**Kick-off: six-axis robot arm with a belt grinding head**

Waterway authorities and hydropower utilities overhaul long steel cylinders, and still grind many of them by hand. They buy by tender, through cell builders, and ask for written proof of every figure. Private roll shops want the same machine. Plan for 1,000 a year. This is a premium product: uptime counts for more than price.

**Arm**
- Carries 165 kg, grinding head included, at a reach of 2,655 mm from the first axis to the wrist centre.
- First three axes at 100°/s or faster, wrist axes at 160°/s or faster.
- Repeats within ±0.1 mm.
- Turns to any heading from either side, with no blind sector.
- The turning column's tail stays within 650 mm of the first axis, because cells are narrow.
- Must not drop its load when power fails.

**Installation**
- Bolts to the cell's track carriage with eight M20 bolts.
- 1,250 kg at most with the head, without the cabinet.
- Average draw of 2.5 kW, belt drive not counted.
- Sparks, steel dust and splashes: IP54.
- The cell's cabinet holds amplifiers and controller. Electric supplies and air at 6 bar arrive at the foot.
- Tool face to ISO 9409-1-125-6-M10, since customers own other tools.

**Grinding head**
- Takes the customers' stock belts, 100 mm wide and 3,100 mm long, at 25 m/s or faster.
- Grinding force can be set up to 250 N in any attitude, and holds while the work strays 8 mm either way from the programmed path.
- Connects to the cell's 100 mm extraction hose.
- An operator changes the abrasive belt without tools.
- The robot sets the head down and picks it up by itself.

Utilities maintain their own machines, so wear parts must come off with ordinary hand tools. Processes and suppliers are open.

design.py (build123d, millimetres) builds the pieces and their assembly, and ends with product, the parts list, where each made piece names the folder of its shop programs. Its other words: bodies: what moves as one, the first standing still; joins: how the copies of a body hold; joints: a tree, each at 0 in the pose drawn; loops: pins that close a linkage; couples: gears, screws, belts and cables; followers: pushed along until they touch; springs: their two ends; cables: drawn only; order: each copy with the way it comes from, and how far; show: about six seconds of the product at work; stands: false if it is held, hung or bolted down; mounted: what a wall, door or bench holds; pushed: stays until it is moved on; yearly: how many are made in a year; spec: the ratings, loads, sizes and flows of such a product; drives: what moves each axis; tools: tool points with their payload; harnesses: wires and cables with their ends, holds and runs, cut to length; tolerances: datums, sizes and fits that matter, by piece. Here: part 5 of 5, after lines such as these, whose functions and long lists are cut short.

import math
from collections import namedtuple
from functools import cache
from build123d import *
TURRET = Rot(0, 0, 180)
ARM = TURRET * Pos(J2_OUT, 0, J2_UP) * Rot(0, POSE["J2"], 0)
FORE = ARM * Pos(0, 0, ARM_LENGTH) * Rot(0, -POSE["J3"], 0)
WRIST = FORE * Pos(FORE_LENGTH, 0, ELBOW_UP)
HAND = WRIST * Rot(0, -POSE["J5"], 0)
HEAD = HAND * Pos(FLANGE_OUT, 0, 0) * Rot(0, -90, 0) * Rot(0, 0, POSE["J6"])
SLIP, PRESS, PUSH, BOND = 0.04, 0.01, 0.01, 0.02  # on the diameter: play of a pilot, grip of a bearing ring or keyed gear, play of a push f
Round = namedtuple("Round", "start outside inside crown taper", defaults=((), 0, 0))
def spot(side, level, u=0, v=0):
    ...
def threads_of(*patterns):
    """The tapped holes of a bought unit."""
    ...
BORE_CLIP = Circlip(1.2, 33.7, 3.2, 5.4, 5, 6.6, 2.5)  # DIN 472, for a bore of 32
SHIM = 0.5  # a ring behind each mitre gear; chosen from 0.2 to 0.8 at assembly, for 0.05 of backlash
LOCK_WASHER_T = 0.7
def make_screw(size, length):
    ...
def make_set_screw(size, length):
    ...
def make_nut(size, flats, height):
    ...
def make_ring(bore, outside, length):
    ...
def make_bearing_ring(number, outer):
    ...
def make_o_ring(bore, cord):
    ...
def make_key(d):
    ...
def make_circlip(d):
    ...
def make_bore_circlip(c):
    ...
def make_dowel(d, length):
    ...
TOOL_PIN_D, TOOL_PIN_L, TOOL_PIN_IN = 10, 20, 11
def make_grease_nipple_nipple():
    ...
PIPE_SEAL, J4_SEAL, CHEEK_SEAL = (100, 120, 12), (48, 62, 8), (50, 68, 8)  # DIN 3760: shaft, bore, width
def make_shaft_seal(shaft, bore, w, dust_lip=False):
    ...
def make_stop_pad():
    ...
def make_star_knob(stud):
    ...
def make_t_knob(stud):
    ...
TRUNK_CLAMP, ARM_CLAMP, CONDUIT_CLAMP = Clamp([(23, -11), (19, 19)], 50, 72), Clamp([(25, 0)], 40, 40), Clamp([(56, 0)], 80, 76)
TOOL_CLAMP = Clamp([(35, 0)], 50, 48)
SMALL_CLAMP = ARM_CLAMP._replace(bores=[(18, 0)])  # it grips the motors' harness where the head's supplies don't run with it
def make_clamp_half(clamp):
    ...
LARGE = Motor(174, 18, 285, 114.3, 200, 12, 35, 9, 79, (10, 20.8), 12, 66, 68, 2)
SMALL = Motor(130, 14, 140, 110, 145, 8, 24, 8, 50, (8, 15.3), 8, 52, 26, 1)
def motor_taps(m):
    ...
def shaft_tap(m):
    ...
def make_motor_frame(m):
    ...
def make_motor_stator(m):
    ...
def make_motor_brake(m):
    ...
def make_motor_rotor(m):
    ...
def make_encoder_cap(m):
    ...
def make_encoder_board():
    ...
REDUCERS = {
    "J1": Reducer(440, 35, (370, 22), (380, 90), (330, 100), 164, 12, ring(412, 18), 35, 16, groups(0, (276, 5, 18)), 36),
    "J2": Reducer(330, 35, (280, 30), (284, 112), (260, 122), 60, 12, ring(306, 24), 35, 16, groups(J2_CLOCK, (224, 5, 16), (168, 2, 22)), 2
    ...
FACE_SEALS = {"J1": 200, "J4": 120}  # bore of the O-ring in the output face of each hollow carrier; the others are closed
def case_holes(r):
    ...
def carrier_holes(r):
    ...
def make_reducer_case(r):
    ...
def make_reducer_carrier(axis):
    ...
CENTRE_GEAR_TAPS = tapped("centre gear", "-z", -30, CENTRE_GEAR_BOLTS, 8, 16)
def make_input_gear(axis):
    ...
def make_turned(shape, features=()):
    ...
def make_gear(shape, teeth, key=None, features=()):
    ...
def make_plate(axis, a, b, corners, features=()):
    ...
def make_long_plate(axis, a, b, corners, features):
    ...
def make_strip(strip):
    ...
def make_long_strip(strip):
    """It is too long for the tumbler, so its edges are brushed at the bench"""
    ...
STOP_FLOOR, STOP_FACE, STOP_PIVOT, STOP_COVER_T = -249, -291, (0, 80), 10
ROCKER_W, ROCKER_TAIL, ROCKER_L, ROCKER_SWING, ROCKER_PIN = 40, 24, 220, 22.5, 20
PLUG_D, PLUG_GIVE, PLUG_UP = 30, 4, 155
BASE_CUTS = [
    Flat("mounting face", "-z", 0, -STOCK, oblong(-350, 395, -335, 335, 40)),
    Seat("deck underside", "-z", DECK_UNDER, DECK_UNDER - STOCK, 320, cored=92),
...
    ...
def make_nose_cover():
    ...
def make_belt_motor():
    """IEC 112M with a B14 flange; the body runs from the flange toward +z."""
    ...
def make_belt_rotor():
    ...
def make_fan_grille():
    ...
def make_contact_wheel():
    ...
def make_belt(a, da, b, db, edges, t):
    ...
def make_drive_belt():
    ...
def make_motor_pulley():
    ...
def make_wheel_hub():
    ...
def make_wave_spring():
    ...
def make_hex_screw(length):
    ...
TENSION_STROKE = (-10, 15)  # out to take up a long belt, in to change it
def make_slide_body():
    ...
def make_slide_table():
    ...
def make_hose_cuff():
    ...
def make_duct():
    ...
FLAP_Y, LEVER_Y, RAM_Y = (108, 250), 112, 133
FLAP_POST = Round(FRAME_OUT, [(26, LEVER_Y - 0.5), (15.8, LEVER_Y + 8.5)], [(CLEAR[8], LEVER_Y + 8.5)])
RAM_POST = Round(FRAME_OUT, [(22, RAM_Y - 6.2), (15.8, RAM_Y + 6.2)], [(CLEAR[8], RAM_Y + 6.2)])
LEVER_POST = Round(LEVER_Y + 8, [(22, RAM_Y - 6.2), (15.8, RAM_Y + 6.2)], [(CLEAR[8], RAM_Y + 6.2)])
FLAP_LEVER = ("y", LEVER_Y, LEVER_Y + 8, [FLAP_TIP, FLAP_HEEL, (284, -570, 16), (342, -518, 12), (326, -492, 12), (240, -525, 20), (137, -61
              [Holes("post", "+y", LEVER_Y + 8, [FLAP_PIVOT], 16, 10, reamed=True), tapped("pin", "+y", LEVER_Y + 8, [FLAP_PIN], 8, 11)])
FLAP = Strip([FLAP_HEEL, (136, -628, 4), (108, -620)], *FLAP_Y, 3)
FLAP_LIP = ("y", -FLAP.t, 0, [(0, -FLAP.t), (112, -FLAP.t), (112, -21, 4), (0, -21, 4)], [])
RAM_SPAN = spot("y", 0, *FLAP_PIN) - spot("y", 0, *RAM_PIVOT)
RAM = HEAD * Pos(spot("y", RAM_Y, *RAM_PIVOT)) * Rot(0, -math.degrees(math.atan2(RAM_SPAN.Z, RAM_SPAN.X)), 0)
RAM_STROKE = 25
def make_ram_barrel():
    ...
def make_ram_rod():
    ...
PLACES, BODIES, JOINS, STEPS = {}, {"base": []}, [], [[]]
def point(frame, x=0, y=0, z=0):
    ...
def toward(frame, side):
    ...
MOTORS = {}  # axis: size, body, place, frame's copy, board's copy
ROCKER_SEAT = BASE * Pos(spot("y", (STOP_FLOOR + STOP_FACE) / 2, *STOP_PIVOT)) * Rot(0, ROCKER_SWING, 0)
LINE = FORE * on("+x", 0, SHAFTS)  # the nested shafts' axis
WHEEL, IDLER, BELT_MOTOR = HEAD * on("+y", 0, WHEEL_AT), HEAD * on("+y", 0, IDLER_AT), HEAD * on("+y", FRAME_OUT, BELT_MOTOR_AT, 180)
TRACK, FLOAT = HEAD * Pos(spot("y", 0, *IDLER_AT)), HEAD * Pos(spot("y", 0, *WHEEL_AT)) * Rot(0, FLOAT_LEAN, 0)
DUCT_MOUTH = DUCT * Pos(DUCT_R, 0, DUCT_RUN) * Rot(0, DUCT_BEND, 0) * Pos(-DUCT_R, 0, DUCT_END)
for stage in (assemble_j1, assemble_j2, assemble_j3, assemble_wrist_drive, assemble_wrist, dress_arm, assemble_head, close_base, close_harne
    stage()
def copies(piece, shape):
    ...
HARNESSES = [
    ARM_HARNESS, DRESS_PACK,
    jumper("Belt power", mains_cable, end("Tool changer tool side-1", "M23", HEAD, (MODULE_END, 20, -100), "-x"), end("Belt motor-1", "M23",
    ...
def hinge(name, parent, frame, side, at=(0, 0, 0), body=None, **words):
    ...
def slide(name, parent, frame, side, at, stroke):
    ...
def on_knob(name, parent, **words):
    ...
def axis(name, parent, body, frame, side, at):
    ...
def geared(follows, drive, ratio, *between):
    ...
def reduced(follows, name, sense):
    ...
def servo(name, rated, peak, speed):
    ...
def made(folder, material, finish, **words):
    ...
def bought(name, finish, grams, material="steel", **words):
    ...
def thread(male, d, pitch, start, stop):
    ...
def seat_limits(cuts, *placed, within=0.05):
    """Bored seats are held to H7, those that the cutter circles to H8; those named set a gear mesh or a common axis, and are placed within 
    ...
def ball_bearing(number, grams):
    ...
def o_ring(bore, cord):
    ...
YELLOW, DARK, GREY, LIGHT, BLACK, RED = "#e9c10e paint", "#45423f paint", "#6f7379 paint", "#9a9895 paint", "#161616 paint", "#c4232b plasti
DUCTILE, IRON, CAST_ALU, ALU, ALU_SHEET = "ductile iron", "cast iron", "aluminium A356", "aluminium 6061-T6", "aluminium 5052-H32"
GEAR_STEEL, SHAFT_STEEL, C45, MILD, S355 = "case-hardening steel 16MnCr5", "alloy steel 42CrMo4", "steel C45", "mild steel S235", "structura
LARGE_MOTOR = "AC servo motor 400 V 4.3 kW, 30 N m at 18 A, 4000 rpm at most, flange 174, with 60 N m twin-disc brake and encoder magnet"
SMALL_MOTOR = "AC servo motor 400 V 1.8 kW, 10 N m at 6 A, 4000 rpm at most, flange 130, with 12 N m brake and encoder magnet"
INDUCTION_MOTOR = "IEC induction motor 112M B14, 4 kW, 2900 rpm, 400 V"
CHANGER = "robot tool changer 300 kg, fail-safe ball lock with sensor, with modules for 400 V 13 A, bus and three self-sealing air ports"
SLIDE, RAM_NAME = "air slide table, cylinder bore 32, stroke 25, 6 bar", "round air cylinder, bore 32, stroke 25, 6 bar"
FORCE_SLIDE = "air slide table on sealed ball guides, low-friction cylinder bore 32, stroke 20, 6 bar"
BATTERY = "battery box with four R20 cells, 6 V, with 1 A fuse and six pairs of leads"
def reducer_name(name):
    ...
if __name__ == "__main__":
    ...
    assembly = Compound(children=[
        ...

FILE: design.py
        *copies("Seal carrier", make_turned(SEAL_CARRIER)),  # Seal carrier
        *copies("J4 pinion", make_gear(*PINIONS["J4"])),  # J4 pinion
        *copies("J4 wheel", make_gear(*WHEELS["J4"])),  # J4 wheel
        *copies("J4 shaft", make_shaft(LONG_SHAFTS["J4"])),  # J4 shaft
        *copies("J5 pinion", make_gear(*PINIONS["J5"])),  # J5 pinion
        *copies("J5 wheel", make_gear(*WHEELS["J5"])),  # J5 wheel
        *copies("J5 shaft", make_shaft(LONG_SHAFTS["J5"])),  # J5 shaft
        *copies("J5 stub shaft", make_shaft(STUB_SHAFTS["J5"])),  # J5 stub shaft
        *copies("J6 pinion", make_gear(*PINIONS["J6"])),  # J6 pinion
        *copies("J6 wheel", make_gear(*WHEELS["J6"])),  # J6 wheel
        *copies("J6 shaft", make_shaft(LONG_SHAFTS["J6"])),  # J6 shaft
        *copies("J6 stub shaft", make_shaft(STUB_SHAFTS["J6"], J6_STUB_CUTS)),  # J6 stub shaft
        *copies("Steady bush", make_turned(STEADY, STEADY_GROOVES)),  # Steady bush
        *copies("Wrist housing", make_wrist_housing()),  # Wrist housing
        *copies("Neck cartridge", make_turned(NECK_CARTRIDGE)),  # Neck cartridge
        *copies("Cross cartridge", make_turned(CROSS_CARTRIDGE, CROSS_CARTRIDGE_CUTS)),  # Cross cartridge
        *copies("Set screw M4x5, thread lock", make_set_screw(4, 5)),  # Set screw M4x5, thread lock
        *copies("Set screw M6x8, thread lock", make_set_screw(6, 8)),  # Set screw M6x8, thread lock
        *copies("Hand cartridge", make_turned(HAND_CARTRIDGE)),  # Hand cartridge
        *copies("Cross shaft", make_shaft(CROSS_SHAFT, CROSS_SHAFT_CUTS)),  # Cross shaft
        *copies("Wrist gear", make_gear(*WRIST_GEAR)),  # Wrist gear
        *copies("Idler gear", make_gear(*IDLER_GEAR, features=[IDLER_GROOVE])),  # Idler gear
        *copies("Idler stud", make_turned(IDLER_STUD, IDLER_STUD_CUTS)),  # Idler stud
        *copies("Hand", make_hand()),  # Hand
        *copies("Side plate", make_plate(*SIDE_PLATE)),  # Side plate
        *copies("Gear cover", make_plate(*GEAR_COVER)),  # Gear cover
        *copies("Tool flange", make_turned(TOOL_FLANGE, TOOL_FLANGE_CUTS)),  # Tool flange
        *copies("Large encoder cap", make_encoder_cap(LARGE)),  # Large encoder cap
        *copies("Small encoder cap", make_encoder_cap(SMALL)),  # Small encoder cap
        *copies("Encoder board", make_encoder_board()),  # Encoder board
        *copies("Cable cover", make_strip(CABLE_COVER)),  # Cable cover
        *copies("Trunk cover", make_strip(TRUNK_COVER)),  # Trunk cover
        *copies("Lower conduit bracket", make_strip(rail(0))),  # Lower conduit bracket
        *copies("Upper conduit bracket", make_strip(rail(1))),  # Upper conduit bracket
        *copies("Elbow cable bracket", make_strip(ELBOW_BRACKET)),  # Elbow cable bracket
        *copies("Wrist conduit bracket", make_strip(CHUTE)),  # Wrist conduit bracket
        *copies("Junction post", make_turned(POST)),  # Junction post
        *copies("Junction plate", make_plate(*JUNCTION_PLATE)),  # Junction plate
        *copies("Valve plate", make_plate(*VALVE_PLATE)),  # Valve plate
        *copies("Tool adapter", make_turned(ADAPTER, ADAPTER_CUTS)),  # Tool adapter
        *copies("Head top plate", make_plate(*TOP_PLATE)),  # Head top plate
        *copies("Head frame", make_long_plate(*HEAD_FRAME)),  # Head frame
        *copies("Head gusset", make_plate(*GUSSET)),  # Head gusset
        *copies("Guard spacer", make_turned(SPACER, SPACER_CUTS)),  # Guard spacer
        *copies("Guard door", make_long_plate(*DOOR)),  # Guard door
        *copies("Front hood", make_long_strip(FRONT_HOOD)),  # Front hood
        *copies("Rear hood", make_long_strip(REAR_HOOD)),  # Rear hood
        *copies("Hood lug", make_plate(*HOOD_LUG)),  # Hood lug
        *copies("Door tab", make_plate(*DOOR_TAB)),  # Door tab
        *copies("Lifting lug", make_plate(*LIFTING_LUG)),  # Lifting lug
        *copies("Nose bumper", make_plate(*NOSE_BUMPER)),  # Nose bumper
        *copies("Dust pan", make_long_strip(DUST_PAN)),  # Dust pan
        *copies("Spark scoop", make_strip(SCOOP)),  # Spark scoop
        *copies("Dust duct", make_duct()),  # Dust duct
        *copies("Duct stay", make_strip(DUCT_STAY)),  # Duct stay
        *copies("Scoop cheek", make_plate(*SCOOP_CHEEK)),  # Scoop cheek
        *copies("Jack block", make_plate(*JACK_BLOCK)),  # Jack block
        *copies("Nose cover", make_nose_cover()),  # Nose cover
        *copies("Belt hatch", make_turned(HATCH, HATCH_CUTS)),  # Belt hatch
        *copies("Wheel axle", make_turned(WHEEL_AXLE, WHEEL_AXLE_CUTS)),  # Wheel axle
        *copies("Idler axle", make_turned(IDLER_AXLE, IDLER_AXLE_CUTS)),  # Idler axle
        *copies("Wheel hub", make_wheel_hub()),  # Wheel hub
        *copies("Idler drum", make_turned(IDLER_DRUM)),  # Idler drum
        *copies("Bearing cup", make_turned(BEARING_CUP)),  # Bearing cup
        *copies("Tracking plate", make_plate(*TRACKING_PLATE)),  # Tracking plate
        *copies("Pivot block", make_plate(*PIVOT_BLOCK)),  # Pivot block
        *copies("Tracking spring", make_spring(*RETURN_SPRING[:2], RETURN_FITTED)),  # Tracking spring
        *copies("Motor pulley", make_motor_pulley()),  # Motor pulley
        *copies("Flap lever", make_plate(*FLAP_LEVER)),  # Flap lever
        *copies("Spark flap", make_strip(FLAP)),  # Spark flap
        *copies("Flap lip", make_plate(*FLAP_LIP)),  # Flap lip
        *copies("Flap post", make_turned(FLAP_POST)),  # Flap post
        *copies("Cylinder post", make_turned(RAM_POST)),  # Cylinder post
        *copies("Lever post", make_turned(LEVER_POST)),  # Lever post
        *copies("Large motor frame", make_motor_frame(LARGE)),  # Large motor frame
        *copies("Large motor stator", make_motor_stator(LARGE)),  # Large motor stator
        *copies("Large motor brake", make_motor_brake(LARGE)),  # Large motor brake
        *copies("Large motor rotor", make_motor_rotor(LARGE)),  # Large motor rotor
        *copies("Large motor O-ring", make_o_ring(LARGE.pilot - 3.2, 2)),  # Large motor O-ring
        *copies("Small motor frame", make_motor_frame(SMALL)),  # Small motor frame
        *copies("Small motor stator", make_motor_stator(SMALL)),  # Small motor stator
        *copies("Small motor brake", make_motor_brake(SMALL)),  # Small motor brake
        *copies("Small motor rotor", make_motor_rotor(SMALL)),  # Small motor rotor
        *copies("Small motor O-ring", make_o_ring(SMALL.pilot - 3.2, 2)),  # Small motor O-ring
        *copies("J1 reducer case", make_reducer_case(REDUCERS["J1"])),  # J1 reducer case
        *copies("J1 reducer carrier", make_reducer_carrier("J1")),  # J1 reducer carrier
        *copies("J1 reducer input gear", make_input_gear("J1")),  # J1 reducer input gear
        *copies("J1 reducer O-ring", make_o_ring(REDUCERS["J1"].spigot[0] - 4.8, 3)),  # J1 reducer O-ring
        *copies("J2 reducer case", make_reducer_case(REDUCERS["J2"])),  # J2 reducer case
        *copies("J2 reducer carrier", make_reducer_carrier("J2")),  # J2 reducer carrier
        *copies("J2 reducer input gear", make_input_gear("J2")),  # J2 reducer input gear
        *copies("J2 reducer O-ring", make_o_ring(REDUCERS["J2"].spigot[0] - 4.8, 3)),  # J2 reducer O-ring
        *copies("J3 reducer case", make_reducer_case(REDUCERS["J3"])),  # J3 reducer case
        *copies("J3 reducer carrier", make_reducer_carrier("J3")),  # J3 reducer carrier
        *copies("J3 reducer input gear", make_input_gear("J3")),  # J3 reducer input gear
        *copies("J3 reducer O-ring", make_o_ring(REDUCERS["J3"].spigot[0] - 4.8, 3)),  # J3 reducer O-ring
        *copies("J4 reducer case", make_reducer_case(REDUCERS["J4"])),  # J4 reducer case
        *copies("J4 reducer carrier", make_reducer_carrier("J4")),  # J4 reducer carrier
        *copies("J4 reducer input gear", make_input_gear("J4")),  # J4 reducer input gear
        *copies("J4 reducer O-ring", make_o_ring(REDUCERS["J4"].spigot[0] - 4.8, 3)),  # J4 reducer O-ring
        *copies("J5 reducer case", make_reducer_case(REDUCERS["J5"])),  # J5 reducer case
        *copies("J5 reducer carrier", make_reducer_carrier("J5")),  # J5 reducer carrier
        *copies("J5 reducer input gear", make_input_gear("J5")),  # J5 reducer input gear
        *copies("J5 reducer O-ring", make_o_ring(REDUCERS["J5"].spigot[0] - 4.8, 3)),  # J5 reducer O-ring
        *copies("J6 reducer case", make_reducer_case(REDUCERS["J6"])),  # J6 reducer case
        *copies("J6 reducer carrier", make_reducer_carrier("J6")),  # J6 reducer carrier
        *copies("J6 reducer input gear", make_input_gear("J6")),  # J6 reducer input gear
        *copies("J6 reducer O-ring", make_o_ring(REDUCERS["J6"].spigot[0] - 4.8, 3)),  # J6 reducer O-ring
        *copies("J5 mitre gear", make_mitre_gear(J5_MITRE)),  # J5 mitre gear
        *copies("J6 mitre gear", make_mitre_gear(J6_MITRE)),  # J6 mitre gear
        *copies("Bearing 6002 inner ring", make_bearing_ring("6002", False)),  # Bearing 6002 inner ring
        *copies("Bearing 6002 outer ring", make_bearing_ring("6002", True)),  # Bearing 6002 outer ring
        *copies("Bearing 6004 inner ring", make_bearing_ring("6004", False)),  # Bearing 6004 inner ring
        *copies("Bearing 6004 outer ring", make_bearing_ring("6004", True)),  # Bearing 6004 outer ring
        *copies("Bearing 6006 inner ring", make_bearing_ring("6006", False)),  # Bearing 6006 inner ring
        *copies("Bearing 6006 outer ring", make_bearing_ring("6006", True)),  # Bearing 6006 outer ring
        *copies("Bearing 6009 inner ring", make_bearing_ring("6009", False)),  # Bearing 6009 inner ring
        *copies("Bearing 6009 outer ring", make_bearing_ring("6009", True)),  # Bearing 6009 outer ring
        *copies("Bearing 6205 inner ring", make_bearing_ring("6205", False)),  # Bearing 6205 inner ring
        *copies("Bearing 6205 outer ring", make_bearing_ring("6205", True)),  # Bearing 6205 outer ring
        *copies("Bearing 6824 inner ring", make_bearing_ring("6824", False)),  # Bearing 6824 inner ring
        *copies("Bearing 6824 outer ring", make_bearing_ring("6824", True)),  # Bearing 6824 outer ring
        *copies("Bearing 6906 inner ring", make_bearing_ring("6906", False)),  # Bearing 6906 inner ring
        *copies("Bearing 6906 outer ring", make_bearing_ring("6906", True)),  # Bearing 6906 outer ring
        *copies("Bearing 6909 inner ring", make_bearing_ring("6909", False)),  # Bearing 6909 inner ring
        *copies("Bearing 6909 outer ring", make_bearing_ring("6909", True)),  # Bearing 6909 outer ring
        *copies("Pipe seal", make_shaft_seal(*PIPE_SEAL)),  # Pipe seal
        *copies("Pipe bush", make_pipe_bush()),  # Pipe bush
        *copies("J4 shaft seal", make_shaft_seal(*J4_SEAL)),  # J4 shaft seal
        *copies("Cheek seal", make_shaft_seal(*CHEEK_SEAL, dust_lip=True)),  # Cheek seal
        *copies("Trunnion bush", make_turned(TRUNNION_BUSH)),  # Trunnion bush
        *copies("Rod bush", make_ring(PIN_D, BUSH_D, ROD_BUSH_L)),  # Rod bush

        *copies("Rod wiper", make_ring(PIN_D - SLIP, WIPER_D, WIPER_L)),  # Rod wiper
        *copies("Key 5x5", make_key(15)),  # Key 5x5
        *copies("Key 8x5", make_key(30)),  # Key 8x5
        *copies("Key 14x6", make_key(45)),  # Key 14x6
        *copies("Circlip 15", make_circlip(15)),  # Circlip 15
        *copies("Circlip 30", make_circlip(30)),  # Circlip 30
        *copies("Circlip 45", make_circlip(45)),  # Circlip 45
        *copies("Bore circlip 32", make_bore_circlip(BORE_CLIP)),  # Bore circlip 32
        *copies("J5 mitre shim", make_ring(30.1, 35, SHIM)),  # J5 mitre shim
        *copies("J6 mitre shim", make_ring(15.1, 20, SHIM)),  # J6 mitre shim
        *copies("Rod eye", make_rod_eye()),  # Rod eye
        *copies("Rod lock nut", make_nut(24, 36, ROD_NUT_T)),  # Rod lock nut
        *copies("Plate dowel", make_dowel(8, 24)),  # Plate dowel
        *copies("Tool dowel", make_dowel(TOOL_PIN_D + PRESS, TOOL_PIN_L)),  # Tool dowel
        *copies("Bridge dowel", make_dowel(10 + PRESS, 40)),  # Bridge dowel
        *copies("Rocker pin", make_dowel(ROCKER_PIN + PRESS, 70)),  # Rocker pin
        *copies("Tracking pin", make_dowel(6 + PRESS, 24)),  # Tracking pin
        *copies("Large end washer", make_ring(13, 42, 6)),  # Large end washer
        *copies("Small end washer", make_ring(8.4, 32, 3)),  # Small end washer
        *copies("Pulley washer", make_ring(10.5, 40, 4)),  # Pulley washer
        *copies("Wrist end washer", make_ring(5.3, 20, 2)),  # Wrist end washer
        *copies("Grease plug", make_set_screw(8, 8)),  # Grease plug
        *copies("Rod stop screw, nylon patch", make_set_screw(12, ROD_STOP_L)),  # Rod stop screw, nylon patch
        *copies("J1 carrier O-ring", make_o_ring(FACE_SEALS["J1"], 3)),  # J1 carrier O-ring
        *copies("J4 carrier O-ring", make_o_ring(FACE_SEALS["J4"], 3)),  # J4 carrier O-ring
        *copies("Steady O-ring", make_o_ring(J5_BORE - 2.7, 1.5)),  # Steady O-ring
        *copies("Earth lock washer", make_ring(6.4, 11, LOCK_WASHER_T)),  # Earth lock washer
        *copies("Stop pad", make_stop_pad()),  # Stop pad
        *copies("Stop plug", make_dowel(PLUG_D, STOP_FLOOR - STOP_FACE)),  # Stop plug
        *copies("Grease nipple", make_grease_nipple_nipple()),  # Grease nipple
        *copies("Trunk clamp half", make_clamp_half(TRUNK_CLAMP)),  # Trunk clamp half
        *copies("Harness clamp half", make_clamp_half(ARM_CLAMP)),  # Harness clamp half
        *copies("Small harness clamp half", make_clamp_half(SMALL_CLAMP)),  # Small harness clamp half
        *copies("Conduit clamp half", make_clamp_half(CONDUIT_CLAMP)),  # Conduit clamp half
        *copies("Tool cable clamp half", make_clamp_half(TOOL_CLAMP)),  # Tool cable clamp half
        *copies("Duct clamp half", make_clamp_half(DUCT_CLAMP)),  # Duct clamp half
        *copies("Base socket", make_socket("Base socket")),  # Base socket
        *copies("Signal socket", make_socket("Signal socket")),  # Signal socket
        *copies("Belt power inlet", make_bulkhead("Belt power inlet")),  # Belt power inlet
        *copies("Bus inlet", make_bulkhead("Bus inlet")),  # Bus inlet
        *copies("Air inlet", make_bulkhead("Air inlet")),  # Air inlet
        *copies("Battery box", make_battery_box()),  # Battery box
        *copies("Battery lid", make_battery_lid()),  # Battery lid
        *copies("Battery cell", make_turned(Round(0, [(33.5, 60), (9, 62)]))),  # Battery cell
        *copies("Junction box", make_junction_box()),  # Junction box
        *copies("Junction box lid", make_junction_lid()),  # Junction box lid
        *copies("Precision regulator", make_regulator("Precision regulator")),  # Precision regulator
        *copies("Pressure regulator", make_regulator("Pressure regulator")),  # Pressure regulator
        *copies("Air gauge", make_air_gauge()),  # Air gauge
        *copies("Valve island", make_valve_island()),  # Valve island
        *copies("Tool changer master", make_changer_master()),  # Tool changer master
        *copies("Tool changer tool side", make_changer_tool_side()),  # Tool changer tool side
        *copies("Belt motor", make_belt_motor()),  # Belt motor
        *copies("Belt motor grille", make_fan_grille()),  # Belt motor grille
        *copies("Belt motor rotor", make_belt_rotor()),  # Belt motor rotor
        *copies("Contact wheel", make_contact_wheel()),  # Contact wheel
        *copies("Drive belt", make_drive_belt()),  # Drive belt
        *copies("Abrasive belt", make_belt(WHEEL_AT, WHEEL_D, IDLER_AT, IDLER_D, BELT_Y, BELT_T)),  # Abrasive belt
        *copies("Tension slide body", make_slide_body()),  # Tension slide body
        *copies("Tension slide table", make_slide_table()),  # Tension slide table
        *copies("Force slide body", make_float_body()),  # Force slide body
        *copies("Force slide table", make_float_table()),  # Force slide table
        *copies("Tracking knob", make_star_knob(40)),  # Tracking knob
        *copies("Tracking lock nut", make_nut(8, 13, 6.8)),  # Tracking lock nut
        *copies("Jack screw", make_hex_screw(JACK_L)),  # Jack screw
        *copies("Jack lock nut", make_nut(8, 13, 6.8)),  # Jack lock nut
        *copies("Motor washer", make_ring(8.4, 16, WASHER_T)),  # Motor washer
        *copies("Motor screw, thread lock", make_hex_screw(MOTOR_SCREW_L)),  # Motor screw, thread lock
        *copies("Wave spring", make_wave_spring()),  # Wave spring
        *copies("Door knob", make_star_knob(16)),  # Door knob
        *copies("Catch knob", make_t_knob(14)),  # Catch knob
        *copies("Air manifold", make_air_manifold()),  # Air manifold
        *copies("Hose cuff", make_hose_cuff()),  # Hose cuff
        *copies("Flap cylinder", make_ram_barrel()),  # Flap cylinder
        *copies("Flap cylinder rod", make_ram_rod()),  # Flap cylinder rod
        *copies("Screw M3x8, nylon patch", make_screw(3, 8)),  # Screw M3x8, nylon patch
        *copies("Screw M4x8, nylon patch", make_screw(4, 8)),  # Screw M4x8, nylon patch
        *copies("Screw M4x10, nylon patch", make_screw(4, 10)),  # Screw M4x10, nylon patch
        *copies("Screw M5x10, thread lock", make_screw(5, 10)),  # Screw M5x10, thread lock
        *copies("Screw M5x12, thread lock", make_screw(5, 12)),  # Screw M5x12, thread lock
        *copies("Screw M6x10, thread lock", make_screw(6, 10)),  # Screw M6x10, thread lock
        *copies("Screw M6x12, thread lock", make_screw(6, 12)),  # Screw M6x12, thread lock
        *copies("Screw M6x16, thread lock", make_screw(6, 16)),  # Screw M6x16, thread lock
        *copies("Screw M6x20, thread lock", make_screw(6, 20)),  # Screw M6x20, thread lock
        *copies("Screw M6x30, thread lock", make_screw(6, 30)),  # Screw M6x30, thread lock
        *copies("Screw M6x35, thread lock", make_screw(6, 35)),  # Screw M6x35, thread lock
        *copies("Screw M6x40, thread lock", make_screw(6, 40)),  # Screw M6x40, thread lock
        *copies("Screw M6x45, thread lock", make_screw(6, 45)),  # Screw M6x45, thread lock
        *copies("Screw M6x50, thread lock", make_screw(6, 50)),  # Screw M6x50, thread lock
        *copies("Screw M6x55, thread lock", make_screw(6, 55)),  # Screw M6x55, thread lock
        *copies("Screw M6x60, thread lock", make_screw(6, 60)),  # Screw M6x60, thread lock
        *copies("Screw M6x80, thread lock", make_screw(6, 80)),  # Screw M6x80, thread lock
        *copies("Screw M6x120, thread lock", make_screw(6, 120)),  # Screw M6x120, thread lock
        *copies("Screw M8x12, thread lock", make_screw(8, 12)),  # Screw M8x12, thread lock
        *copies("Screw M8x14, thread lock", make_screw(8, 14)),  # Screw M8x14, thread lock
        *copies("Screw M8x16, thread lock", make_screw(8, 16)),  # Screw M8x16, thread lock
        *copies("Screw M8x20, thread lock", make_screw(8, 20)),  # Screw M8x20, thread lock
        *copies("Screw M8x25, thread lock", make_screw(8, 25)),  # Screw M8x25, thread lock
        *copies("Screw M8x30, thread lock", make_screw(8, 30)),  # Screw M8x30, thread lock
        *copies("Screw M8x35, thread lock", make_screw(8, 35)),  # Screw M8x35, thread lock
        *copies("Screw M8x40, thread lock", make_screw(8, 40)),  # Screw M8x40, thread lock
        *copies("Screw M8x55, thread lock", make_screw(8, 55)),  # Screw M8x55, thread lock
        *copies("Screw M8x90, thread lock", make_screw(8, 90)),  # Screw M8x90, thread lock
        *copies("Screw M10x20, thread lock", make_screw(10, 20)),  # Screw M10x20, thread lock
        *copies("Screw M10x25, thread lock", make_screw(10, 25)),  # Screw M10x25, thread lock
        *copies("Screw M10x30, thread lock", make_screw(10, 30)),  # Screw M10x30, thread lock
        *copies("Screw M10x40, thread lock", make_screw(10, 40)),  # Screw M10x40, thread lock
        *copies("Screw M10x55, thread lock", make_screw(10, 55)),  # Screw M10x55, thread lock
        *copies("Screw M12x30, thread lock", make_screw(12, 30)),  # Screw M12x30, thread lock
        *copies("Screw M12x35, thread lock", make_screw(12, 35)),  # Screw M12x35, thread lock
        *copies("Screw M12x50, thread lock", make_screw(12, 50)),  # Screw M12x50, thread lock
        *copies("Screw M12x55, thread lock", make_screw(12, 55)),  # Screw M12x55, thread lock
        *copies("Screw M16x60, thread lock", make_screw(16, 60)),  # Screw M16x60, thread lock
        *copies("Screw M20x40, thread lock", make_screw(20, 40)),  # Screw M20x40, thread lock
    ])

product = {
    "name": "Six-axis industrial robot arm with belt grinding head",
    "yearly": 1000,
    "pieces": {
        "Base": made("base", IRON, DARK),
        "Connector box": made("connector_box", CAST_ALU, DARK),
        "Connector panel": made("connector_panel", MILD, DARK),
        "Base cable bracket": made("base_cable_bracket", MILD, "zinc steel"),
        "Cable pipe": made("cable_pipe", C45, "blackened steel"),
        "Cable boot": made("cable_boot", "rubber NBR", "black rubber"),
        "J1 stop rocker": made("j1_stop_rocker", S355, "blackened steel"),
        "J1 stop cover": made("j1_stop_cover", S355, DARK),
        "J1 centre gear": made("j1_centre_gear", GEAR_STEEL, "steel"),
        "J1 pinion": made("j1_pinion", GEAR_STEEL, "steel"),
        "Turret": made("turret", DUCTILE, YELLOW),
        "Turret cable bracket": made("turret_cable_bracket", MILD, YELLOW),
        "Lower arm": made("lower_arm", DUCTILE, YELLOW),
        "Balancer can": made("balancer_can", DUCTILE, YELLOW),
        "Balancer front plate": made("balancer_front_plate", DUCTILE, YELLOW),
        "Balancer lid": made("balancer_lid", MILD, YELLOW),
        "Rod guide": made("rod_guide", C45, "blackened steel"),
        "Balancer rod": made("balancer_rod", SHAFT_STEEL, "chrome", threads=thread(True, 24, 2, [0, 0, ROD_RELIEF[1]], [0, 0, ROD_L + ROD_THREAD])),
        "Balancer piston": made("balancer_piston", C45, "blackened steel"),
        "Balancer outer spring": made("balancer_outer_spring", "spring steel", "blackened steel"),
        "Balancer middle spring": made("balancer_middle_spring", "spring steel", "blackened steel"),
        "Balancer inner spring": made("balancer_inner_spring", "spring steel", "blackened steel"),
        "Trunnion pin": made("trunnion_pin", SHAFT_STEEL, "blackened steel"),
        "Crank pin": made("crank_pin", SHAFT_STEEL, "blackened steel"),
        "Forearm": made("forearm", CAST_ALU, YELLOW),
        "Motor plate": made("motor_plate", ALU, YELLOW),
        "Seal carrier": made("seal_carrier", ALU, "aluminium"),
        "J4 pinion": made("j4_pinion", GEAR_STEEL, "steel"),
        "J4 wheel": made("j4_wheel", GEAR_STEEL, "steel"),
        "J4 shaft": made("j4_shaft", SHAFT_STEEL, "steel"),
        "J5 pinion": made("j5_pinion", GEAR_STEEL, "steel"),
        "J5 wheel": made("j5_wheel", GEAR_STEEL, "steel"),
        "J5 shaft": made("j5_shaft", SHAFT_STEEL, "steel"),
        "J5 stub shaft": made("j5_stub_shaft", SHAFT_STEEL, "steel"),
        "J6 pinion": made("j6_pinion", GEAR_STEEL, "steel"),
        "J6 wheel": made("j6_wheel", GEAR_STEEL, "steel"),
        "J6 shaft": made("j6_shaft", SHAFT_STEEL, "steel"),
        "J6 stub shaft": made("j6_stub_shaft", SHAFT_STEEL, "steel"),
        "Steady bush": made("steady_bush", "sintered bronze", "bronze"),
        "Wrist housing": made("wrist_housing", DUCTILE, YELLOW),
        "Neck cartridge": made("neck_cartridge", C45, "steel"),
        "Cross cartridge": made("cross_cartridge", C45, "steel"),
        "Set screw M4x5, thread lock": {"bought": "ISO4026 M4x5"},
        "Set screw M6x8, thread lock": {"bought": "ISO4026 M6x8"},
        "Hand cartridge": made("hand_cartridge", C45, "steel"),
        "Cross shaft": made("cross_shaft", SHAFT_STEEL, "steel"),
        "Wrist gear": made("wrist_gear", GEAR_STEEL, "steel"),
        "Idler gear": made("idler_gear", GEAR_STEEL, "steel"),
        "Idler stud": made("idler_stud", SHAFT_STEEL, "steel"),
        "Hand": made("hand", DUCTILE, YELLOW),
        "Side plate": made("side_plate", "aluminium 7075-T6", YELLOW),
        "Gear cover": made("gear_cover", MILD, YELLOW),
        "Tool flange": made("tool_flange", C45, "blackened steel"),
        "Large encoder cap": made("large_encoder_cap", "PBT-GF30", RED),
        "Small encoder cap": made("small_encoder_cap", "PBT-GF30", RED),
        "Encoder board": made("encoder_board", "FR4", "green plastic"),
        "Cable cover": made("cable_cover", MILD, YELLOW),
        "Trunk cover": made("trunk_cover", MILD, YELLOW),
        "Lower conduit bracket": made("lower_conduit_bracket", MILD, BLACK),
        "Upper conduit bracket": made("upper_conduit_bracket", MILD, BLACK),
        "Elbow cable bracket": made("elbow_cable_bracket", MILD, YELLOW),
        "Wrist conduit bracket": made("wrist_conduit_bracket", MILD, BLACK),
        "Junction post": made("junction_post", ALU, YELLOW),
        "Junction plate": made("junction_plate", ALU, "aluminium"),
        "Valve plate": made("valve_plate", ALU, "aluminium"),
        "Tool adapter": made("tool_adapter", C45, "blackened steel"),
        "Head top plate": made("head_top_plate", ALU, GREY),
        "Head frame": made("head_frame", ALU, GREY),
        "Head gusset": made("head_gusset", ALU, GREY),
        "Guard spacer": made("guard_spacer", ALU, "aluminium"),
        "Guard door": made("guard_door", ALU_SHEET, GREY),
        "Front hood": made("front_hood", ALU_SHEET, GREY),
        "Rear hood": made("rear_hood", ALU_SHEET, GREY),
        "Hood lug": made("hood_lug", ALU_SHEET, GREY),
        "Door tab": made("door_tab", ALU_SHEET, GREY),
        "Lifting lug": made("lifting_lug", S355, GREY),
        "Nose bumper": made("nose_bumper", ALU, GREY),
        "Dust pan": made("dust_pan", ALU_SHEET, GREY),
        "Spark scoop": made("spark_scoop", ALU_SHEET, GREY),
        "Dust duct": made("dust_duct", "aluminium 6063-T6", "aluminium"),
        "Duct stay": made("duct_stay", MILD, BLACK),
        "Scoop cheek": made("scoop_cheek", ALU_SHEET, GREY),
        "Jack block": made("jack_block", S355, "blackened steel"),
        "Nose cover": made("nose_cover", CAST_ALU, LIGHT),
        "Belt hatch": made("belt_hatch", ALU, BLACK),
        "Wheel axle": made("wheel_axle", C45, "blackened steel"),
        "Idler axle": made("idler_axle", C45, "blackened steel"),
        "Wheel hub": made("wheel_hub", ALU, "aluminium"),
        "Idler drum": made("idler_drum", ALU, "aluminium"),
        "Bearing cup": made("bearing_cup", C45, "steel"),
        "Tracking plate": made("tracking_plate", S355, "blackened steel"),
        "Pivot block": made("pivot_block", S355, "blackened steel"),
        "Tracking spring": made("tracking_spring", "spring steel", "blackened steel"),
        "Motor pulley": made("motor_pulley", C45, "blackened steel"),
        "Flap lever": made("flap_lever", MILD, YELLOW),
        "Spark flap": made("spark_flap", MILD, YELLOW),
        "Flap lip": made("flap_lip", MILD, YELLOW),
        "Flap post": made("flap_post", "brass C360", "brass"),
        "Cylinder post": made("cylinder_post", "brass C360", "brass"),
        "Lever post": made("lever_post", "brass C360", "brass"),
        "Large motor frame": bought(LARGE_MOTOR, BLACK, 7000, "aluminium", threads=threads_of(*motor_taps(LARGE))),
        "Large motor stator": bought(LARGE_MOTOR, "copper", 9600),
        "Large motor brake": bought(LARGE_MOTOR, "steel", 5100),
        "Large motor rotor": bought(LARGE_MOTOR, "steel", 7400, threads=threads_of(shaft_tap(LARGE))),
        "Large motor O-ring": o_ring(110, 2),
        "Small motor frame": bought(SMALL_MOTOR, BLACK, 2200, "aluminium", threads=threads_of(*motor_taps(SMALL))),
        "Small motor stator": bought(SMALL_MOTOR, "copper", 2300),
        "Small motor brake": bought(SMALL_MOTOR, "steel", 1300),
        "Small motor rotor": bought(SMALL_MOTOR, "steel", 1900, threads=threads_of(shaft_tap(SMALL))),
        "Small motor O-ring": o_ring(105, 2),
        "J1 reducer case": bought(reducer_name("J1"), "blackened steel", 27000),
        "J1 reducer carrier": bought(reducer_name("J1"), "blackened steel", 48000, threads=threads_of(carrier_holes(REDUCERS["J1"]))),
        "J1 reducer input gear": bought(reducer_name("J1"), "steel", 4500, threads=threads_of(CENTRE_GEAR_TAPS)),
        "J1 reducer O-ring": o_ring(360, 3),
        "J2 reducer case": bought(reducer_name("J2"), "blackened steel", 15000),
        "J2 reducer carrier": bought(reducer_name("J2"), "blackened steel", 41000, threads=threads_of(carrier_holes(REDUCERS["J2"]))),
        "J2 reducer input gear": bought(reducer_name("J2"), "steel", 1900),
        "J2 reducer O-ring": o_ring(270, 3),
        "J3 reducer case": bought(reducer_name("J3"), "blackened steel", 11500),
        "J3 reducer carrier": bought(reducer_name("J3"), "blackened steel", 30000, threads=threads_of(carrier_holes(REDUCERS["J3"]))),
        "J3 reducer input gear": bought(reducer_name("J3"), "steel", 2200),
        "J3 reducer O-ring": o_ring(240, 3),
        "J4 reducer case": bought(reducer_name("J4"), "blackened steel", 6000),
        "J4 reducer carrier": bought(reducer_name("J4"), "blackened steel", 12000, threads=threads_of(carrier_holes(REDUCERS["J4"]))),
        "J4 reducer input gear": bought(reducer_name("J4"), "steel", 550),
        "J4 reducer O-ring": o_ring(188, 3),
        "J5 reducer case": bought(reducer_name("J5"), "blackened steel", 6000, threads=threads_of(case_holes(REDUCERS["J5"]))),
        "J5 reducer carrier": bought(reducer_name("J5"), "blackened steel", 7500, threads=threads_of(carrier_holes(REDUCERS["J5"]))),
        "J5 reducer input gear": bought(reducer_name("J5"), "steel", 540),
        "J5 reducer O-ring": o_ring(162, 3),
        "J6 reducer case": bought(reducer_name("J6"), "blackened steel", 3600),
        "J6 reducer carrier": bought(reducer_name("J6"), "blackened steel", 4800, threads=threads_of(carrier_holes(REDUCERS["J6"]))),
        "J6 reducer input gear": bought(reducer_name("J6"), "steel", 200),
        "J6 reducer O-ring": o_ring(138, 3),
        "J5 mitre gear": bought("mitre gear module 2.5, 30 teeth, carburised and lapped, bore H7", "steel", 440, threads=threads_of(hub_tap(J5_MITRE))),
        "J6 mitre gear": bought("mitre gear module 2, 20 teeth, carburised and lapped, bore H7", "steel", 70, threads=threads_of(hub_tap(J6_MITRE))),
        "Bearing 6002 inner ring": ball_bearing("6002", 11),
        "Bearing 6002 outer ring": ball_bearing("6002", 19),
        "Bearing 6004 inner ring": ball_bearing("6004", 25),
        "Bearing 6004 outer ring": ball_bearing("6004", 44),
        "Bearing 6006 inner ring": ball_bearing("6006", 44),
        "Bearing 6006 outer ring": ball_bearing("6006", 72),
        "Bearing 6009 inner ring": ball_bearing("6009", 90),
        "Bearing 6009 outer ring": ball_bearing("6009", 150),
        "Bearing 6205 inner ring": ball_bearing("6205", 45),
        "Bearing 6205 outer ring": ball_bearing("6205", 85),
        "Bearing 6824 inner ring": ball_bearing("6824", 220),
        "Bearing 6824 outer ring": ball_bearing("6824", 350),
        "Bearing 6906 inner ring": ball_bearing("6906", 19),
        "Bearing 6906 outer ring": ball_bearing("6906", 29),
        "Bearing 6909 inner ring": ball_bearing("6909", 50),
        "Bearing 6909 outer ring": ball_bearing("6909", 80),
        "Pipe seal": bought("rotary shaft seal 100 x 120 x 12, type A, nbr", "black rubber", 91.2, "rubber"),
        "Pipe bush": bought("push-in insulating bush for a bore of 88, with a rounded mouth", "black plastic", 26, "PA6"),
        "J4 shaft seal": bought("rotary shaft seal 48 x 62 x 8, type A, nbr", "black rubber", 21, "rubber"),
        "Cheek seal": bought("rotary shaft seal 50 x 68 x 8, type AS, nbr", "black rubber", 29, "rubber"),
        "Trunnion bush": bought("flanged composite bush 40 x 44 x 26, flange 53, PTFE lined", "bronze", 60),
        "Rod bush": bought("wrapped bush 40 x 44 x 30, PTFE lined", "bronze", 60),
        "Rod wiper": bought("metal-cased rod wiper 40 x 50 x 7, nbr", "black rubber", 12, "rubber"),
        "Key 5x5": bought("parallel key DIN 6885-1 A 5 x 5 x 16", "steel", 3),
        "Key 8x5": bought("parallel key DIN 6885-3 A 8 x 5 x 25", "steel", 7),
        "Key 14x6": bought("parallel key DIN 6885-3 A 14 x 6 x 28", "steel", 16),
        "Circlip 15": bought("external circlip DIN 471 15 x 1", "blackened steel", 0.7, "spring steel", flexible=True),
        "Circlip 30": bought("external circlip DIN 471 30 x 1.5", "blackened steel", 3.3, "spring steel", flexible=True),
        "Circlip 45": bought("external circlip DIN 471 45 x 1.75", "blackened steel", 7.5, "spring steel", flexible=True),
        "Bore circlip 32": bought("bore circlip DIN 472 32 x 1.2", "blackened steel", 2.3, "spring steel", flexible=True),
        "J5 mitre shim": bought("shim ring 30 x 35 x 0.5", "steel", 1),
        "J6 mitre shim": bought("shim ring 15 x 20 x 0.5", "steel", 0.5),
        "Rod eye": bought("cylinder rod end with plain bearing, bore 40, M24 x 2", "blackened steel", 1700, threads=thread(False, 24, 2, [-EYE_NECK, 0, 0], [ROD_THREAD + 3 - EYE_NECK, 0, 0])),
        "Rod lock nut": {"bought": "ISO4035 M24x2"},
        "Plate dowel": {"bought": "ISO2338 8x24"},
        "Tool dowel": bought("hardened dowel pin ISO 8734 10 x 20", "steel", 12),
        "Bridge dowel": bought("hardened dowel pin ISO 8734 10 x 40", "steel", 24),
        "Rocker pin": bought("hardened dowel pin ISO 8734 20 x 70", "steel", 172),
        "Tracking pin": bought("hardened dowel pin ISO 8734 6 x 24", "steel", 5.3),
        "Large end washer": bought("shaft end washer 13 x 42 x 6", "blackened steel", 59),
        "Small end washer": bought("shaft end washer 8.4 x 32 x 3", "blackened steel", 18),
        "Pulley washer": bought("shaft end washer 10.5 x 40 x 4", "blackened steel", 37),
        "Wrist end washer": bought("shaft end washer 5.3 x 20 x 2", "blackened steel", 4.6),
        "Grease plug": {"bought": "ISO4026 M8x8"},
        "Rod stop screw, nylon patch": {"bought": "ISO4026 M12x35"},
        "J1 carrier O-ring": {"bought": "ORING 200x3"},
        "J4 carrier O-ring": {"bought": "ORING 120x3"},
        "Steady O-ring": o_ring(18, 1.5),
        "Earth lock washer": bought("serrated lock washer DIN 6798 A 6.4", "zinc steel", 0.4),
        "Stop pad": bought("stop pad 60 x 40 x 25, polyurethane 95 Shore A on a steel back", "black rubber", 160),
        "Stop plug": bought("polyurethane spring 30 x 42, 95 Shore A", "black rubber", 35, "rubber"),
        "Grease nipple": bought("grease nipple M6, DIN 71412 A, straight", "zinc steel", 3.1, "zinc steel", threads=thread(True, 6, 1, [0, 0, -5.5], [0, 0, 0])),
        "Trunk clamp half": bought("cable clamp half, bores 23 and 19", "black plastic", 50, "PA6"),
        "Harness clamp half": bought("cable clamp half, bore 25", "black plastic", 25, "PA6"),
        "Small harness clamp half": bought("cable clamp half, bore 18", "black plastic", 28, "PA6"),
        "Conduit clamp half": bought("cable clamp half, bore 56", "black plastic", 65, "PA6"),
        "Tool cable clamp half": bought("conduit clamp half, bore 35", "black plastic", 36, "PA6"),
        "Duct clamp half": bought("pipe clamp half for a tube of 100", "black plastic", 140, "PA6"),
        "Base socket": bought("heavy-duty bulkhead socket 24B, 500 V 40 A, with an earthed frame for six crimp modules: three of 4 x 40 A (contacts 1 to 12), three of 8 x 16 A (contacts 13 to 36)", LIGHT, 430, "aluminium"),
        "Signal socket": bought("heavy-duty bulkhead socket 16B with a crimp insert of 40 contacts and a screen clamp, 250 V 10 A", LIGHT, 300, "aluminium"),
        "Belt power inlet": bought("M23 bulkhead connector, 630 V 28 A", "zinc steel", 70, "brass", threads=thread(True, 20, 1.5, [0, 0, 0], [0, 0, -BULKHEAD_L])),
        "Bus inlet": bought("M12 bulkhead connector, 4 pins", "zinc steel", 28, "brass", threads=thread(True, 16, 1.5, [0, 0, 0], [0, 0, -BULKHEAD_L])),
        "Air inlet": bought("bulkhead push-in fitting for 8 mm hose", "zinc steel", 26, "brass", threads=thread(True, 16, 1.5, [0, 0, 0], [0, 0, -BULKHEAD_L])),
        "Battery box": bought(BATTERY, "black plastic", 120, "ABS"),
        "Battery lid": bought(BATTERY, "black plastic", 35, "ABS"),
        "Battery cell": bought(BATTERY, "zinc steel", 140),
        "Junction box": bought("steel junction box 312 x 250 x 112 with terminal rail", GREY, 4200, threads=threads_of(JUNCTION_TAPS)),
        "Junction box lid": bought("junction box lid 318 x 256 with gasket", GREY, 1400),
        "Precision regulator": bought("proportional 3-way pressure regulator for air, 0 to 6 bar, 24 V 3 W, set over the bus by M12, with 8 mm push-in fittings and an M10 gauge port", "black plastic", 560, "aluminium", threads=threads_of(gauge_tap("Precision regulator"))),
        "Pressure regulator": bought("pressure regulator for air, 8 bar, with 8 mm push-in fittings and an M10 gauge port", "black plastic", 260, "aluminium", threads=threads_of(gauge_tap("Pressure regulator"))),
        "Air gauge": bought("pressure gauge 42, 10 bar", "#2447b8 plastic", 70, "ABS", threads=thread(True, 10, 1.5, [0, 0, 0], [0, 0, -8])),
        "Valve island": bought("valve island, four 5/2 solenoid valves, 24 V 1 W", "aluminium", 700, "aluminium"),
        "Tool changer master": bought(CHANGER, BLACK, 3800, "aluminium", threads=threads_of(MASTER_TAPS)),
        "Tool changer tool side": bought(CHANGER, "#b8611a paint", 5200, "aluminium", threads=threads_of(TOOL_SIDE_TAPS)),
        "Belt motor": bought(INDUCTION_MOTOR, "#27567f paint", 24000, "aluminium", threads=threads_of(BELT_MOTOR_TAPS)),
        "Belt motor grille": bought(INDUCTION_MOTOR, BLACK, 200),
        "Belt motor rotor": bought(INDUCTION_MOTOR, "steel", 9000, threads=threads_of(BELT_SHAFT_TAP)),
        "Contact wheel": bought("contact wheel 330 x 100, rubber on an aluminium rim", "black rubber", 7000, "aluminium"),
        "Drive belt": bought("V-ribbed belt 12 PJ 1854 with polyester cord, ISO 9982", "black rubber", 200, "rubber"),
        "Abrasive belt": bought("abrasive belt 100 x 3100, grit 80", "#8a5a2b rubber", 450, "fabric"),
        "Tension slide body": bought(SLIDE, "aluminium", 1200, "aluminium"),
        "Tension slide table": bought(SLIDE, "steel", 800, threads=threads_of(SLIDE_TAPS)),
        "Force slide body": bought(FORCE_SLIDE, "aluminium", 1600, "aluminium"),
        "Force slide table": bought(FORCE_SLIDE, "steel", 1400, threads=threads_of(FLOAT_TAPS)),
        "Tracking knob": bought("star knob 40 with steel stud M8 x 40", "black plastic", 36, threads=thread(True, 8, 1.25, [0, 0, 0], [0, 0, -40])),
        "Tracking lock nut": {"bought": "ISO4032 M8"},
        "Jack screw": {"bought": "ISO4017 M8x40"},
        "Jack lock nut": {"bought": "ISO4032 M8"},
        "Motor washer": {"bought": "ISO7089 M8"},
        "Motor screw, thread lock": {"bought": "ISO4017 M8x35"},
        "Wave spring": bought(f"wave spring 25.6 x 32 x 0.5, free height {WAVE_FREE}, 200 N at {WAVE_H}", "blackened steel", 1.2, "spring steel"),
        "Door knob": bought("star knob 40 with steel stud M8 x 16, nylon patch", "black plastic", 28, threads=thread(True, 8, 1.25, [0, 0, 0], [0, 0, -16])),
        "Catch knob": bought("T-knob 56 with steel stud M6 x 14, nylon patch", "black plastic", 20, threads=thread(True, 6, 1, [0, 0, 0], [0, 0, -14])),
        "Air manifold": bought("air manifold with three 8 mm push-in fittings", "aluminium", 240, "aluminium"),
        "Hose cuff": bought("hose cuff 100 with worm-drive clip", "zinc steel", 85),
        "Flap cylinder": bought(RAM_NAME, "aluminium", 300, "aluminium"),
        "Flap cylinder rod": bought(RAM_NAME, "chrome", 150),
        **{name: {"bought": name.split(",")[0].replace("Screw", "ISO4762")} for name in PLACES if name.startswith("Screw")},
    },
    "bodies": BODIES,
    "joins": JOINS,
    "joints": [
        axis("J1", "base", "turret", TURRET, "+z", (0, 0, J1_CASE_Z - 40)),
        axis("J2", "turret", "lower arm", ARM, "+y", (0, J2_CASE_Y + 50, 0)),
        axis("J3", "lower arm", "forearm", FORE, "-y", (0, J3_CASE_Y + 40, 0)),
        axis("J4", "forearm", "wrist", LINE, "+z", (0, 0, NOSE + 25)),
        axis("J5", "wrist", "hand", WRIST, "-y", (0, 0, 0)),
        axis("J6", "hand", "flange", HEAD, "+z", (0, 0, 40)),
        hinge("J1 gear", "turret", TURRET, "+z", (0, 0, J1_GEAR_Z)),
        # The turret's dog throws the stop over, and it lies where it falls.
        hinge("J1 stop", "base", ROCKER_SEAT, "-y", range=[0, 2 * ROCKER_SWING], holds_by="load"),
        *[hinge(f"{name} rotor", body, where, "+z") for name, (_, body, where, *_) in MOTORS.items()],
        hinge("J4 shaft", "forearm", LINE, "+z"),
        hinge("J5 shaft", "wrist", WRIST, "+x", (-70, 0, 0)),
        hinge("J5 input", "wrist", WRIST, "-y", (0, J5_CASE_Y, 0)),
        hinge("J6 shaft", "forearm", LINE, "+z", (0, 0, GEAR_FACE)),
        hinge("J6 cross shaft", "hand", HAND, "+y", (0, HUB_FACE, 0)),
        hinge("J6 idler", "hand", HAND, "+y", (IDLER_X, 92, 0)),
        hinge("J6 hand shaft", "hand", HAND, "+y", (J6_APEX, HUB_FACE, 0)),
        hinge("J6 input", "hand", HAND, "+x", (J6_CASE_X, 0, 0)),
        hinge("balancer", "turret", CAN, "+y"),
        slide("balancer rod", "balancer", CAN, "+x", (CAN_FRONT, 0, 0), [-24, 212]),
        hinge("belt rotor", "flange", BELT_MOTOR, "+z"),
        slide("force slide", "flange", FLOAT, "+z", (0, 112, 0), [-FLOAT_STROKE, FLOAT_STROKE]),
        hinge("contact wheel", "force slide", WHEEL, "+z"),
        hinge("tracking", "flange", TRACK, "+z", (*TRACK_HINGE, 0), range=[-TRACK_TILT, TRACK_TILT]),
        on_knob("tracking knob", "flange", range=[-630, 630], after={"lock nut": 720}, holds_by=["Tracking lock nut-1", "Tracking knob-1"]),
        on_knob("lock nut", "tracking knob", range=[0, 720], holds_by=["Tracking lock nut-1", "Head frame-1"]),
        slide("tensioner", "tracking", IDLER, "+x", (0, 0, 58), list(TENSION_STROKE)),
        hinge("belt idler", "tensioner", IDLER, "+z"),
        hinge("spark flap", "flange", HEAD, "+y", spot("y", LEVER_Y, *FLAP_PIVOT), range=[0, 22]),
        hinge("flap cylinder", "flange", RAM, "+y"),
        slide("flap rod", "flap cylinder", RAM, "+x", (100, 0, 0), [0, RAM_STROKE]),
    ],
    "loops": [{"between": ["balancer rod", "lower arm"], "at": point(CAN, CRANK.length), "axis": toward(CAN, "+y")},
              {"between": ["flap rod", "spark flap"], "at": point(RAM, RAM_SPAN.length), "axis": toward(RAM, "+y")}],

    "couples": [
        reduced("J1 gear", "J1", -1),
        geared("J1 rotor", "J1 gear", 112 / 24, "J1 pinion-1", "J1 centre gear-1"),
        reduced("J2 rotor", "J2", 1),
        reduced("J3 rotor", "J3", 1),
        reduced("J4 shaft", "J4", 1),
        reduced("J5 input", "J5", 1),
        geared("J5 shaft", "J5 input", 1, "J5 mitre gear-1", "J5 mitre gear-2"),
        reduced("J6 input", "J6", -1),
        geared("J6 hand shaft", "J6 input", -1, "J6 mitre gear-3", "J6 mitre gear-4"),
        geared("J6 idler", "J6 hand shaft", -1, "Idler gear-1", "Wrist gear-2"),
        geared("J6 cross shaft", "J6 idler", -1, "Wrist gear-1", "Idler gear-1"),
        geared("J6 shaft", "J6 cross shaft", 1, "J6 mitre gear-1", "J6 mitre gear-2"),
        # The J5 motor also turns with J4, and the J6 motor with both J4 and J5; each couple names one drive
        *[geared(f"{name} rotor", f"{name} shaft", -WHEELS[name][1].count / PINIONS[name][1].count, f"{name} pinion-1", f"{name} wheel-1") for name in WRIST_MOTORS],
        {"follows": "contact wheel", "drive": "belt rotor", "between": ["Wheel hub-1", "Motor pulley-1"], "belt": "Drive belt-1"},
        {"follows": "belt idler", "drive": "contact wheel", "between": ["Idler drum-1", "Contact wheel-1"], "belt": "Abrasive belt-1"},
    ],
    "followers": [{"joint": "J1 stop", "between": ["J1 stop rocker-1", "Turret-1"], "pushed": True},
                  {"joint": "tracking", "between": ["Tracking plate-1", "Tracking knob-1"], "toward": 1}],
    "springs": [*[{"copy": f"Balancer {name} spring-1", "from": ["balancer rod", point(CAN, ROD_REAR)], "to": ["balancer", point(CAN, SPRING_SEAT)]} for name in SPRINGS],
                {"copy": "Tracking spring-1", "from": ["tracking", point(TRACK, TRACK_SPRING[0], TRACK_Y[1])], "to": ["flange", point(TRACK, TRACK_SPRING[0], TRACK_Y[1] + RETURN_FITTED)]}],
    "drives": [servo("J1", 3900, 9500, 130), servo("J2", 4900, 12000, 115), servo("J3", 4400, 9300, 125), servo("J4", 1115, 2400, 161),
               {**servo("J5", 1115, 2400, 161), "with": "J4"}, {**servo("J6", 600, 1250, 260), "with": "J5"},
               {"joint": "belt rotor", "by": ["Belt motor-1", "Belt motor rotor-1"], "rated": 13, "peak": 35, "speed": 17400},
               {"joint": "tensioner", "by": ["Tension slide body-1", "Tension slide table-1"], "rated": 400, "peak": 480, "speed": 100},
               {"joint": "force slide", "by": ["Force slide body-1", "Force slide table-1"], "rated": 400, "peak": 480, "speed": 100},
               {"joint": "spark flap", "by": ["Flap cylinder-1", "Flap cylinder rod-1"], "rated": 20, "peak": 25, "speed": 90}],
    # The rated load includes the head, which with its changer weighs 125 kg.
    "tools": [{"on": "Tool flange-1", "at": point(HEAD), "payload_kg": 165}],
    "harnesses": HARNESSES,
    # The dust hose hangs from the head's duct to the right of the shoulder, and goes on to the cell's cyclone.
    "cables": [{"d": DUCT_D + 8, "finish": "#4a3a33 rubber", "through": [
        ["flange", point(DUCT_MOUTH), toward(DUCT_MOUTH, "+z")],
        ["turret", point(TURRET, 925, -260, 720), toward(TURRET, (-1, 0, -12))],
        ["turret", point(TURRET, 730, -260, 215), toward(TURRET, "-x")],
        ["turret", point(TURRET, 380, -260, 470), toward(TURRET, (-3, -1, 2))]]}],
    "order": STEPS[0],
    "show": [{"move": {"J1": 30, "J2": -22, "J3": -5, "J4": 25, "J5": 15, "J6": -30}, "seconds": 1.5},
             {"move": {"J1": 25, "J2": 14, "J3": 10, "J4": 0, "J5": 4, "J6": -25, "spark flap": 20, "belt rotor": 720}, "seconds": 1.5},
             {"move": {"J1": -25, "J6": 25, "belt rotor": 2880}, "seconds": 2.5, "steady": True},
             {"move": {"J1": 0, "J2": 0, "J3": 0, "J5": 0, "J6": 0, "spark flap": 0}, "seconds": 1.2}],
    "tolerances": {"Base": seat_limits(BASE_CUTS), "Turret": seat_limits(TURRET_CUTS, "J1 case pilot", "centre gear bearing", "J1 motor pilot", "trunnion bore", within=0.1),
                   "Lower arm": seat_limits(ARM_CUTS[:4]), "Forearm": seat_limits(FORE_CUTS, "shaft bearing", within=0.1),
                   "Balancer can": seat_limits(CAN_CUTS, "trunnion bush"),
                   "Wrist housing": seat_limits(WRIST_CUTS, "cartridge seat", "case pilot"), "Hand": seat_limits(HAND_CUTS, "cheek bearing", "cartridge seat", "case pilot"),
                   "Motor plate": seat_limits(MOTOR_PLATE[-1], "motor pilot", "shaft bearing"), "Side plate": seat_limits(SIDE_PLATE[-1]),
                   "Tool flange": {"features": [{"at": [*TOOL_DOWEL[0], 5], "d": TOOL_PIN_D, "size": "H7", "position": 0.03}, {"at": [0, 0, 8], "d": TOOL_PILOT, "size": "H7"}]},
                   **{name: {"features": [{"at": [0, 0, 0], "d": CUP_SHANK, "size": "H7"}]} for name in ("Wheel hub", "Idler drum")},
                   "together": [["Forearm", "Motor plate"], ["Hand", "Side plate"], ["Head frame", "Head top plate"]]},
    "stands": False,
    "mounted": ["Base-1"],  # by eight M20 bolts, to the carriage of the cell's track
    # 2500 W is the arm's average draw, without the belt motor.
    "spec": {"grams": 1250000, "watts": 2500, "ip": 54, "mates": [["Tool flange-1", "PCD 125"]]},
}
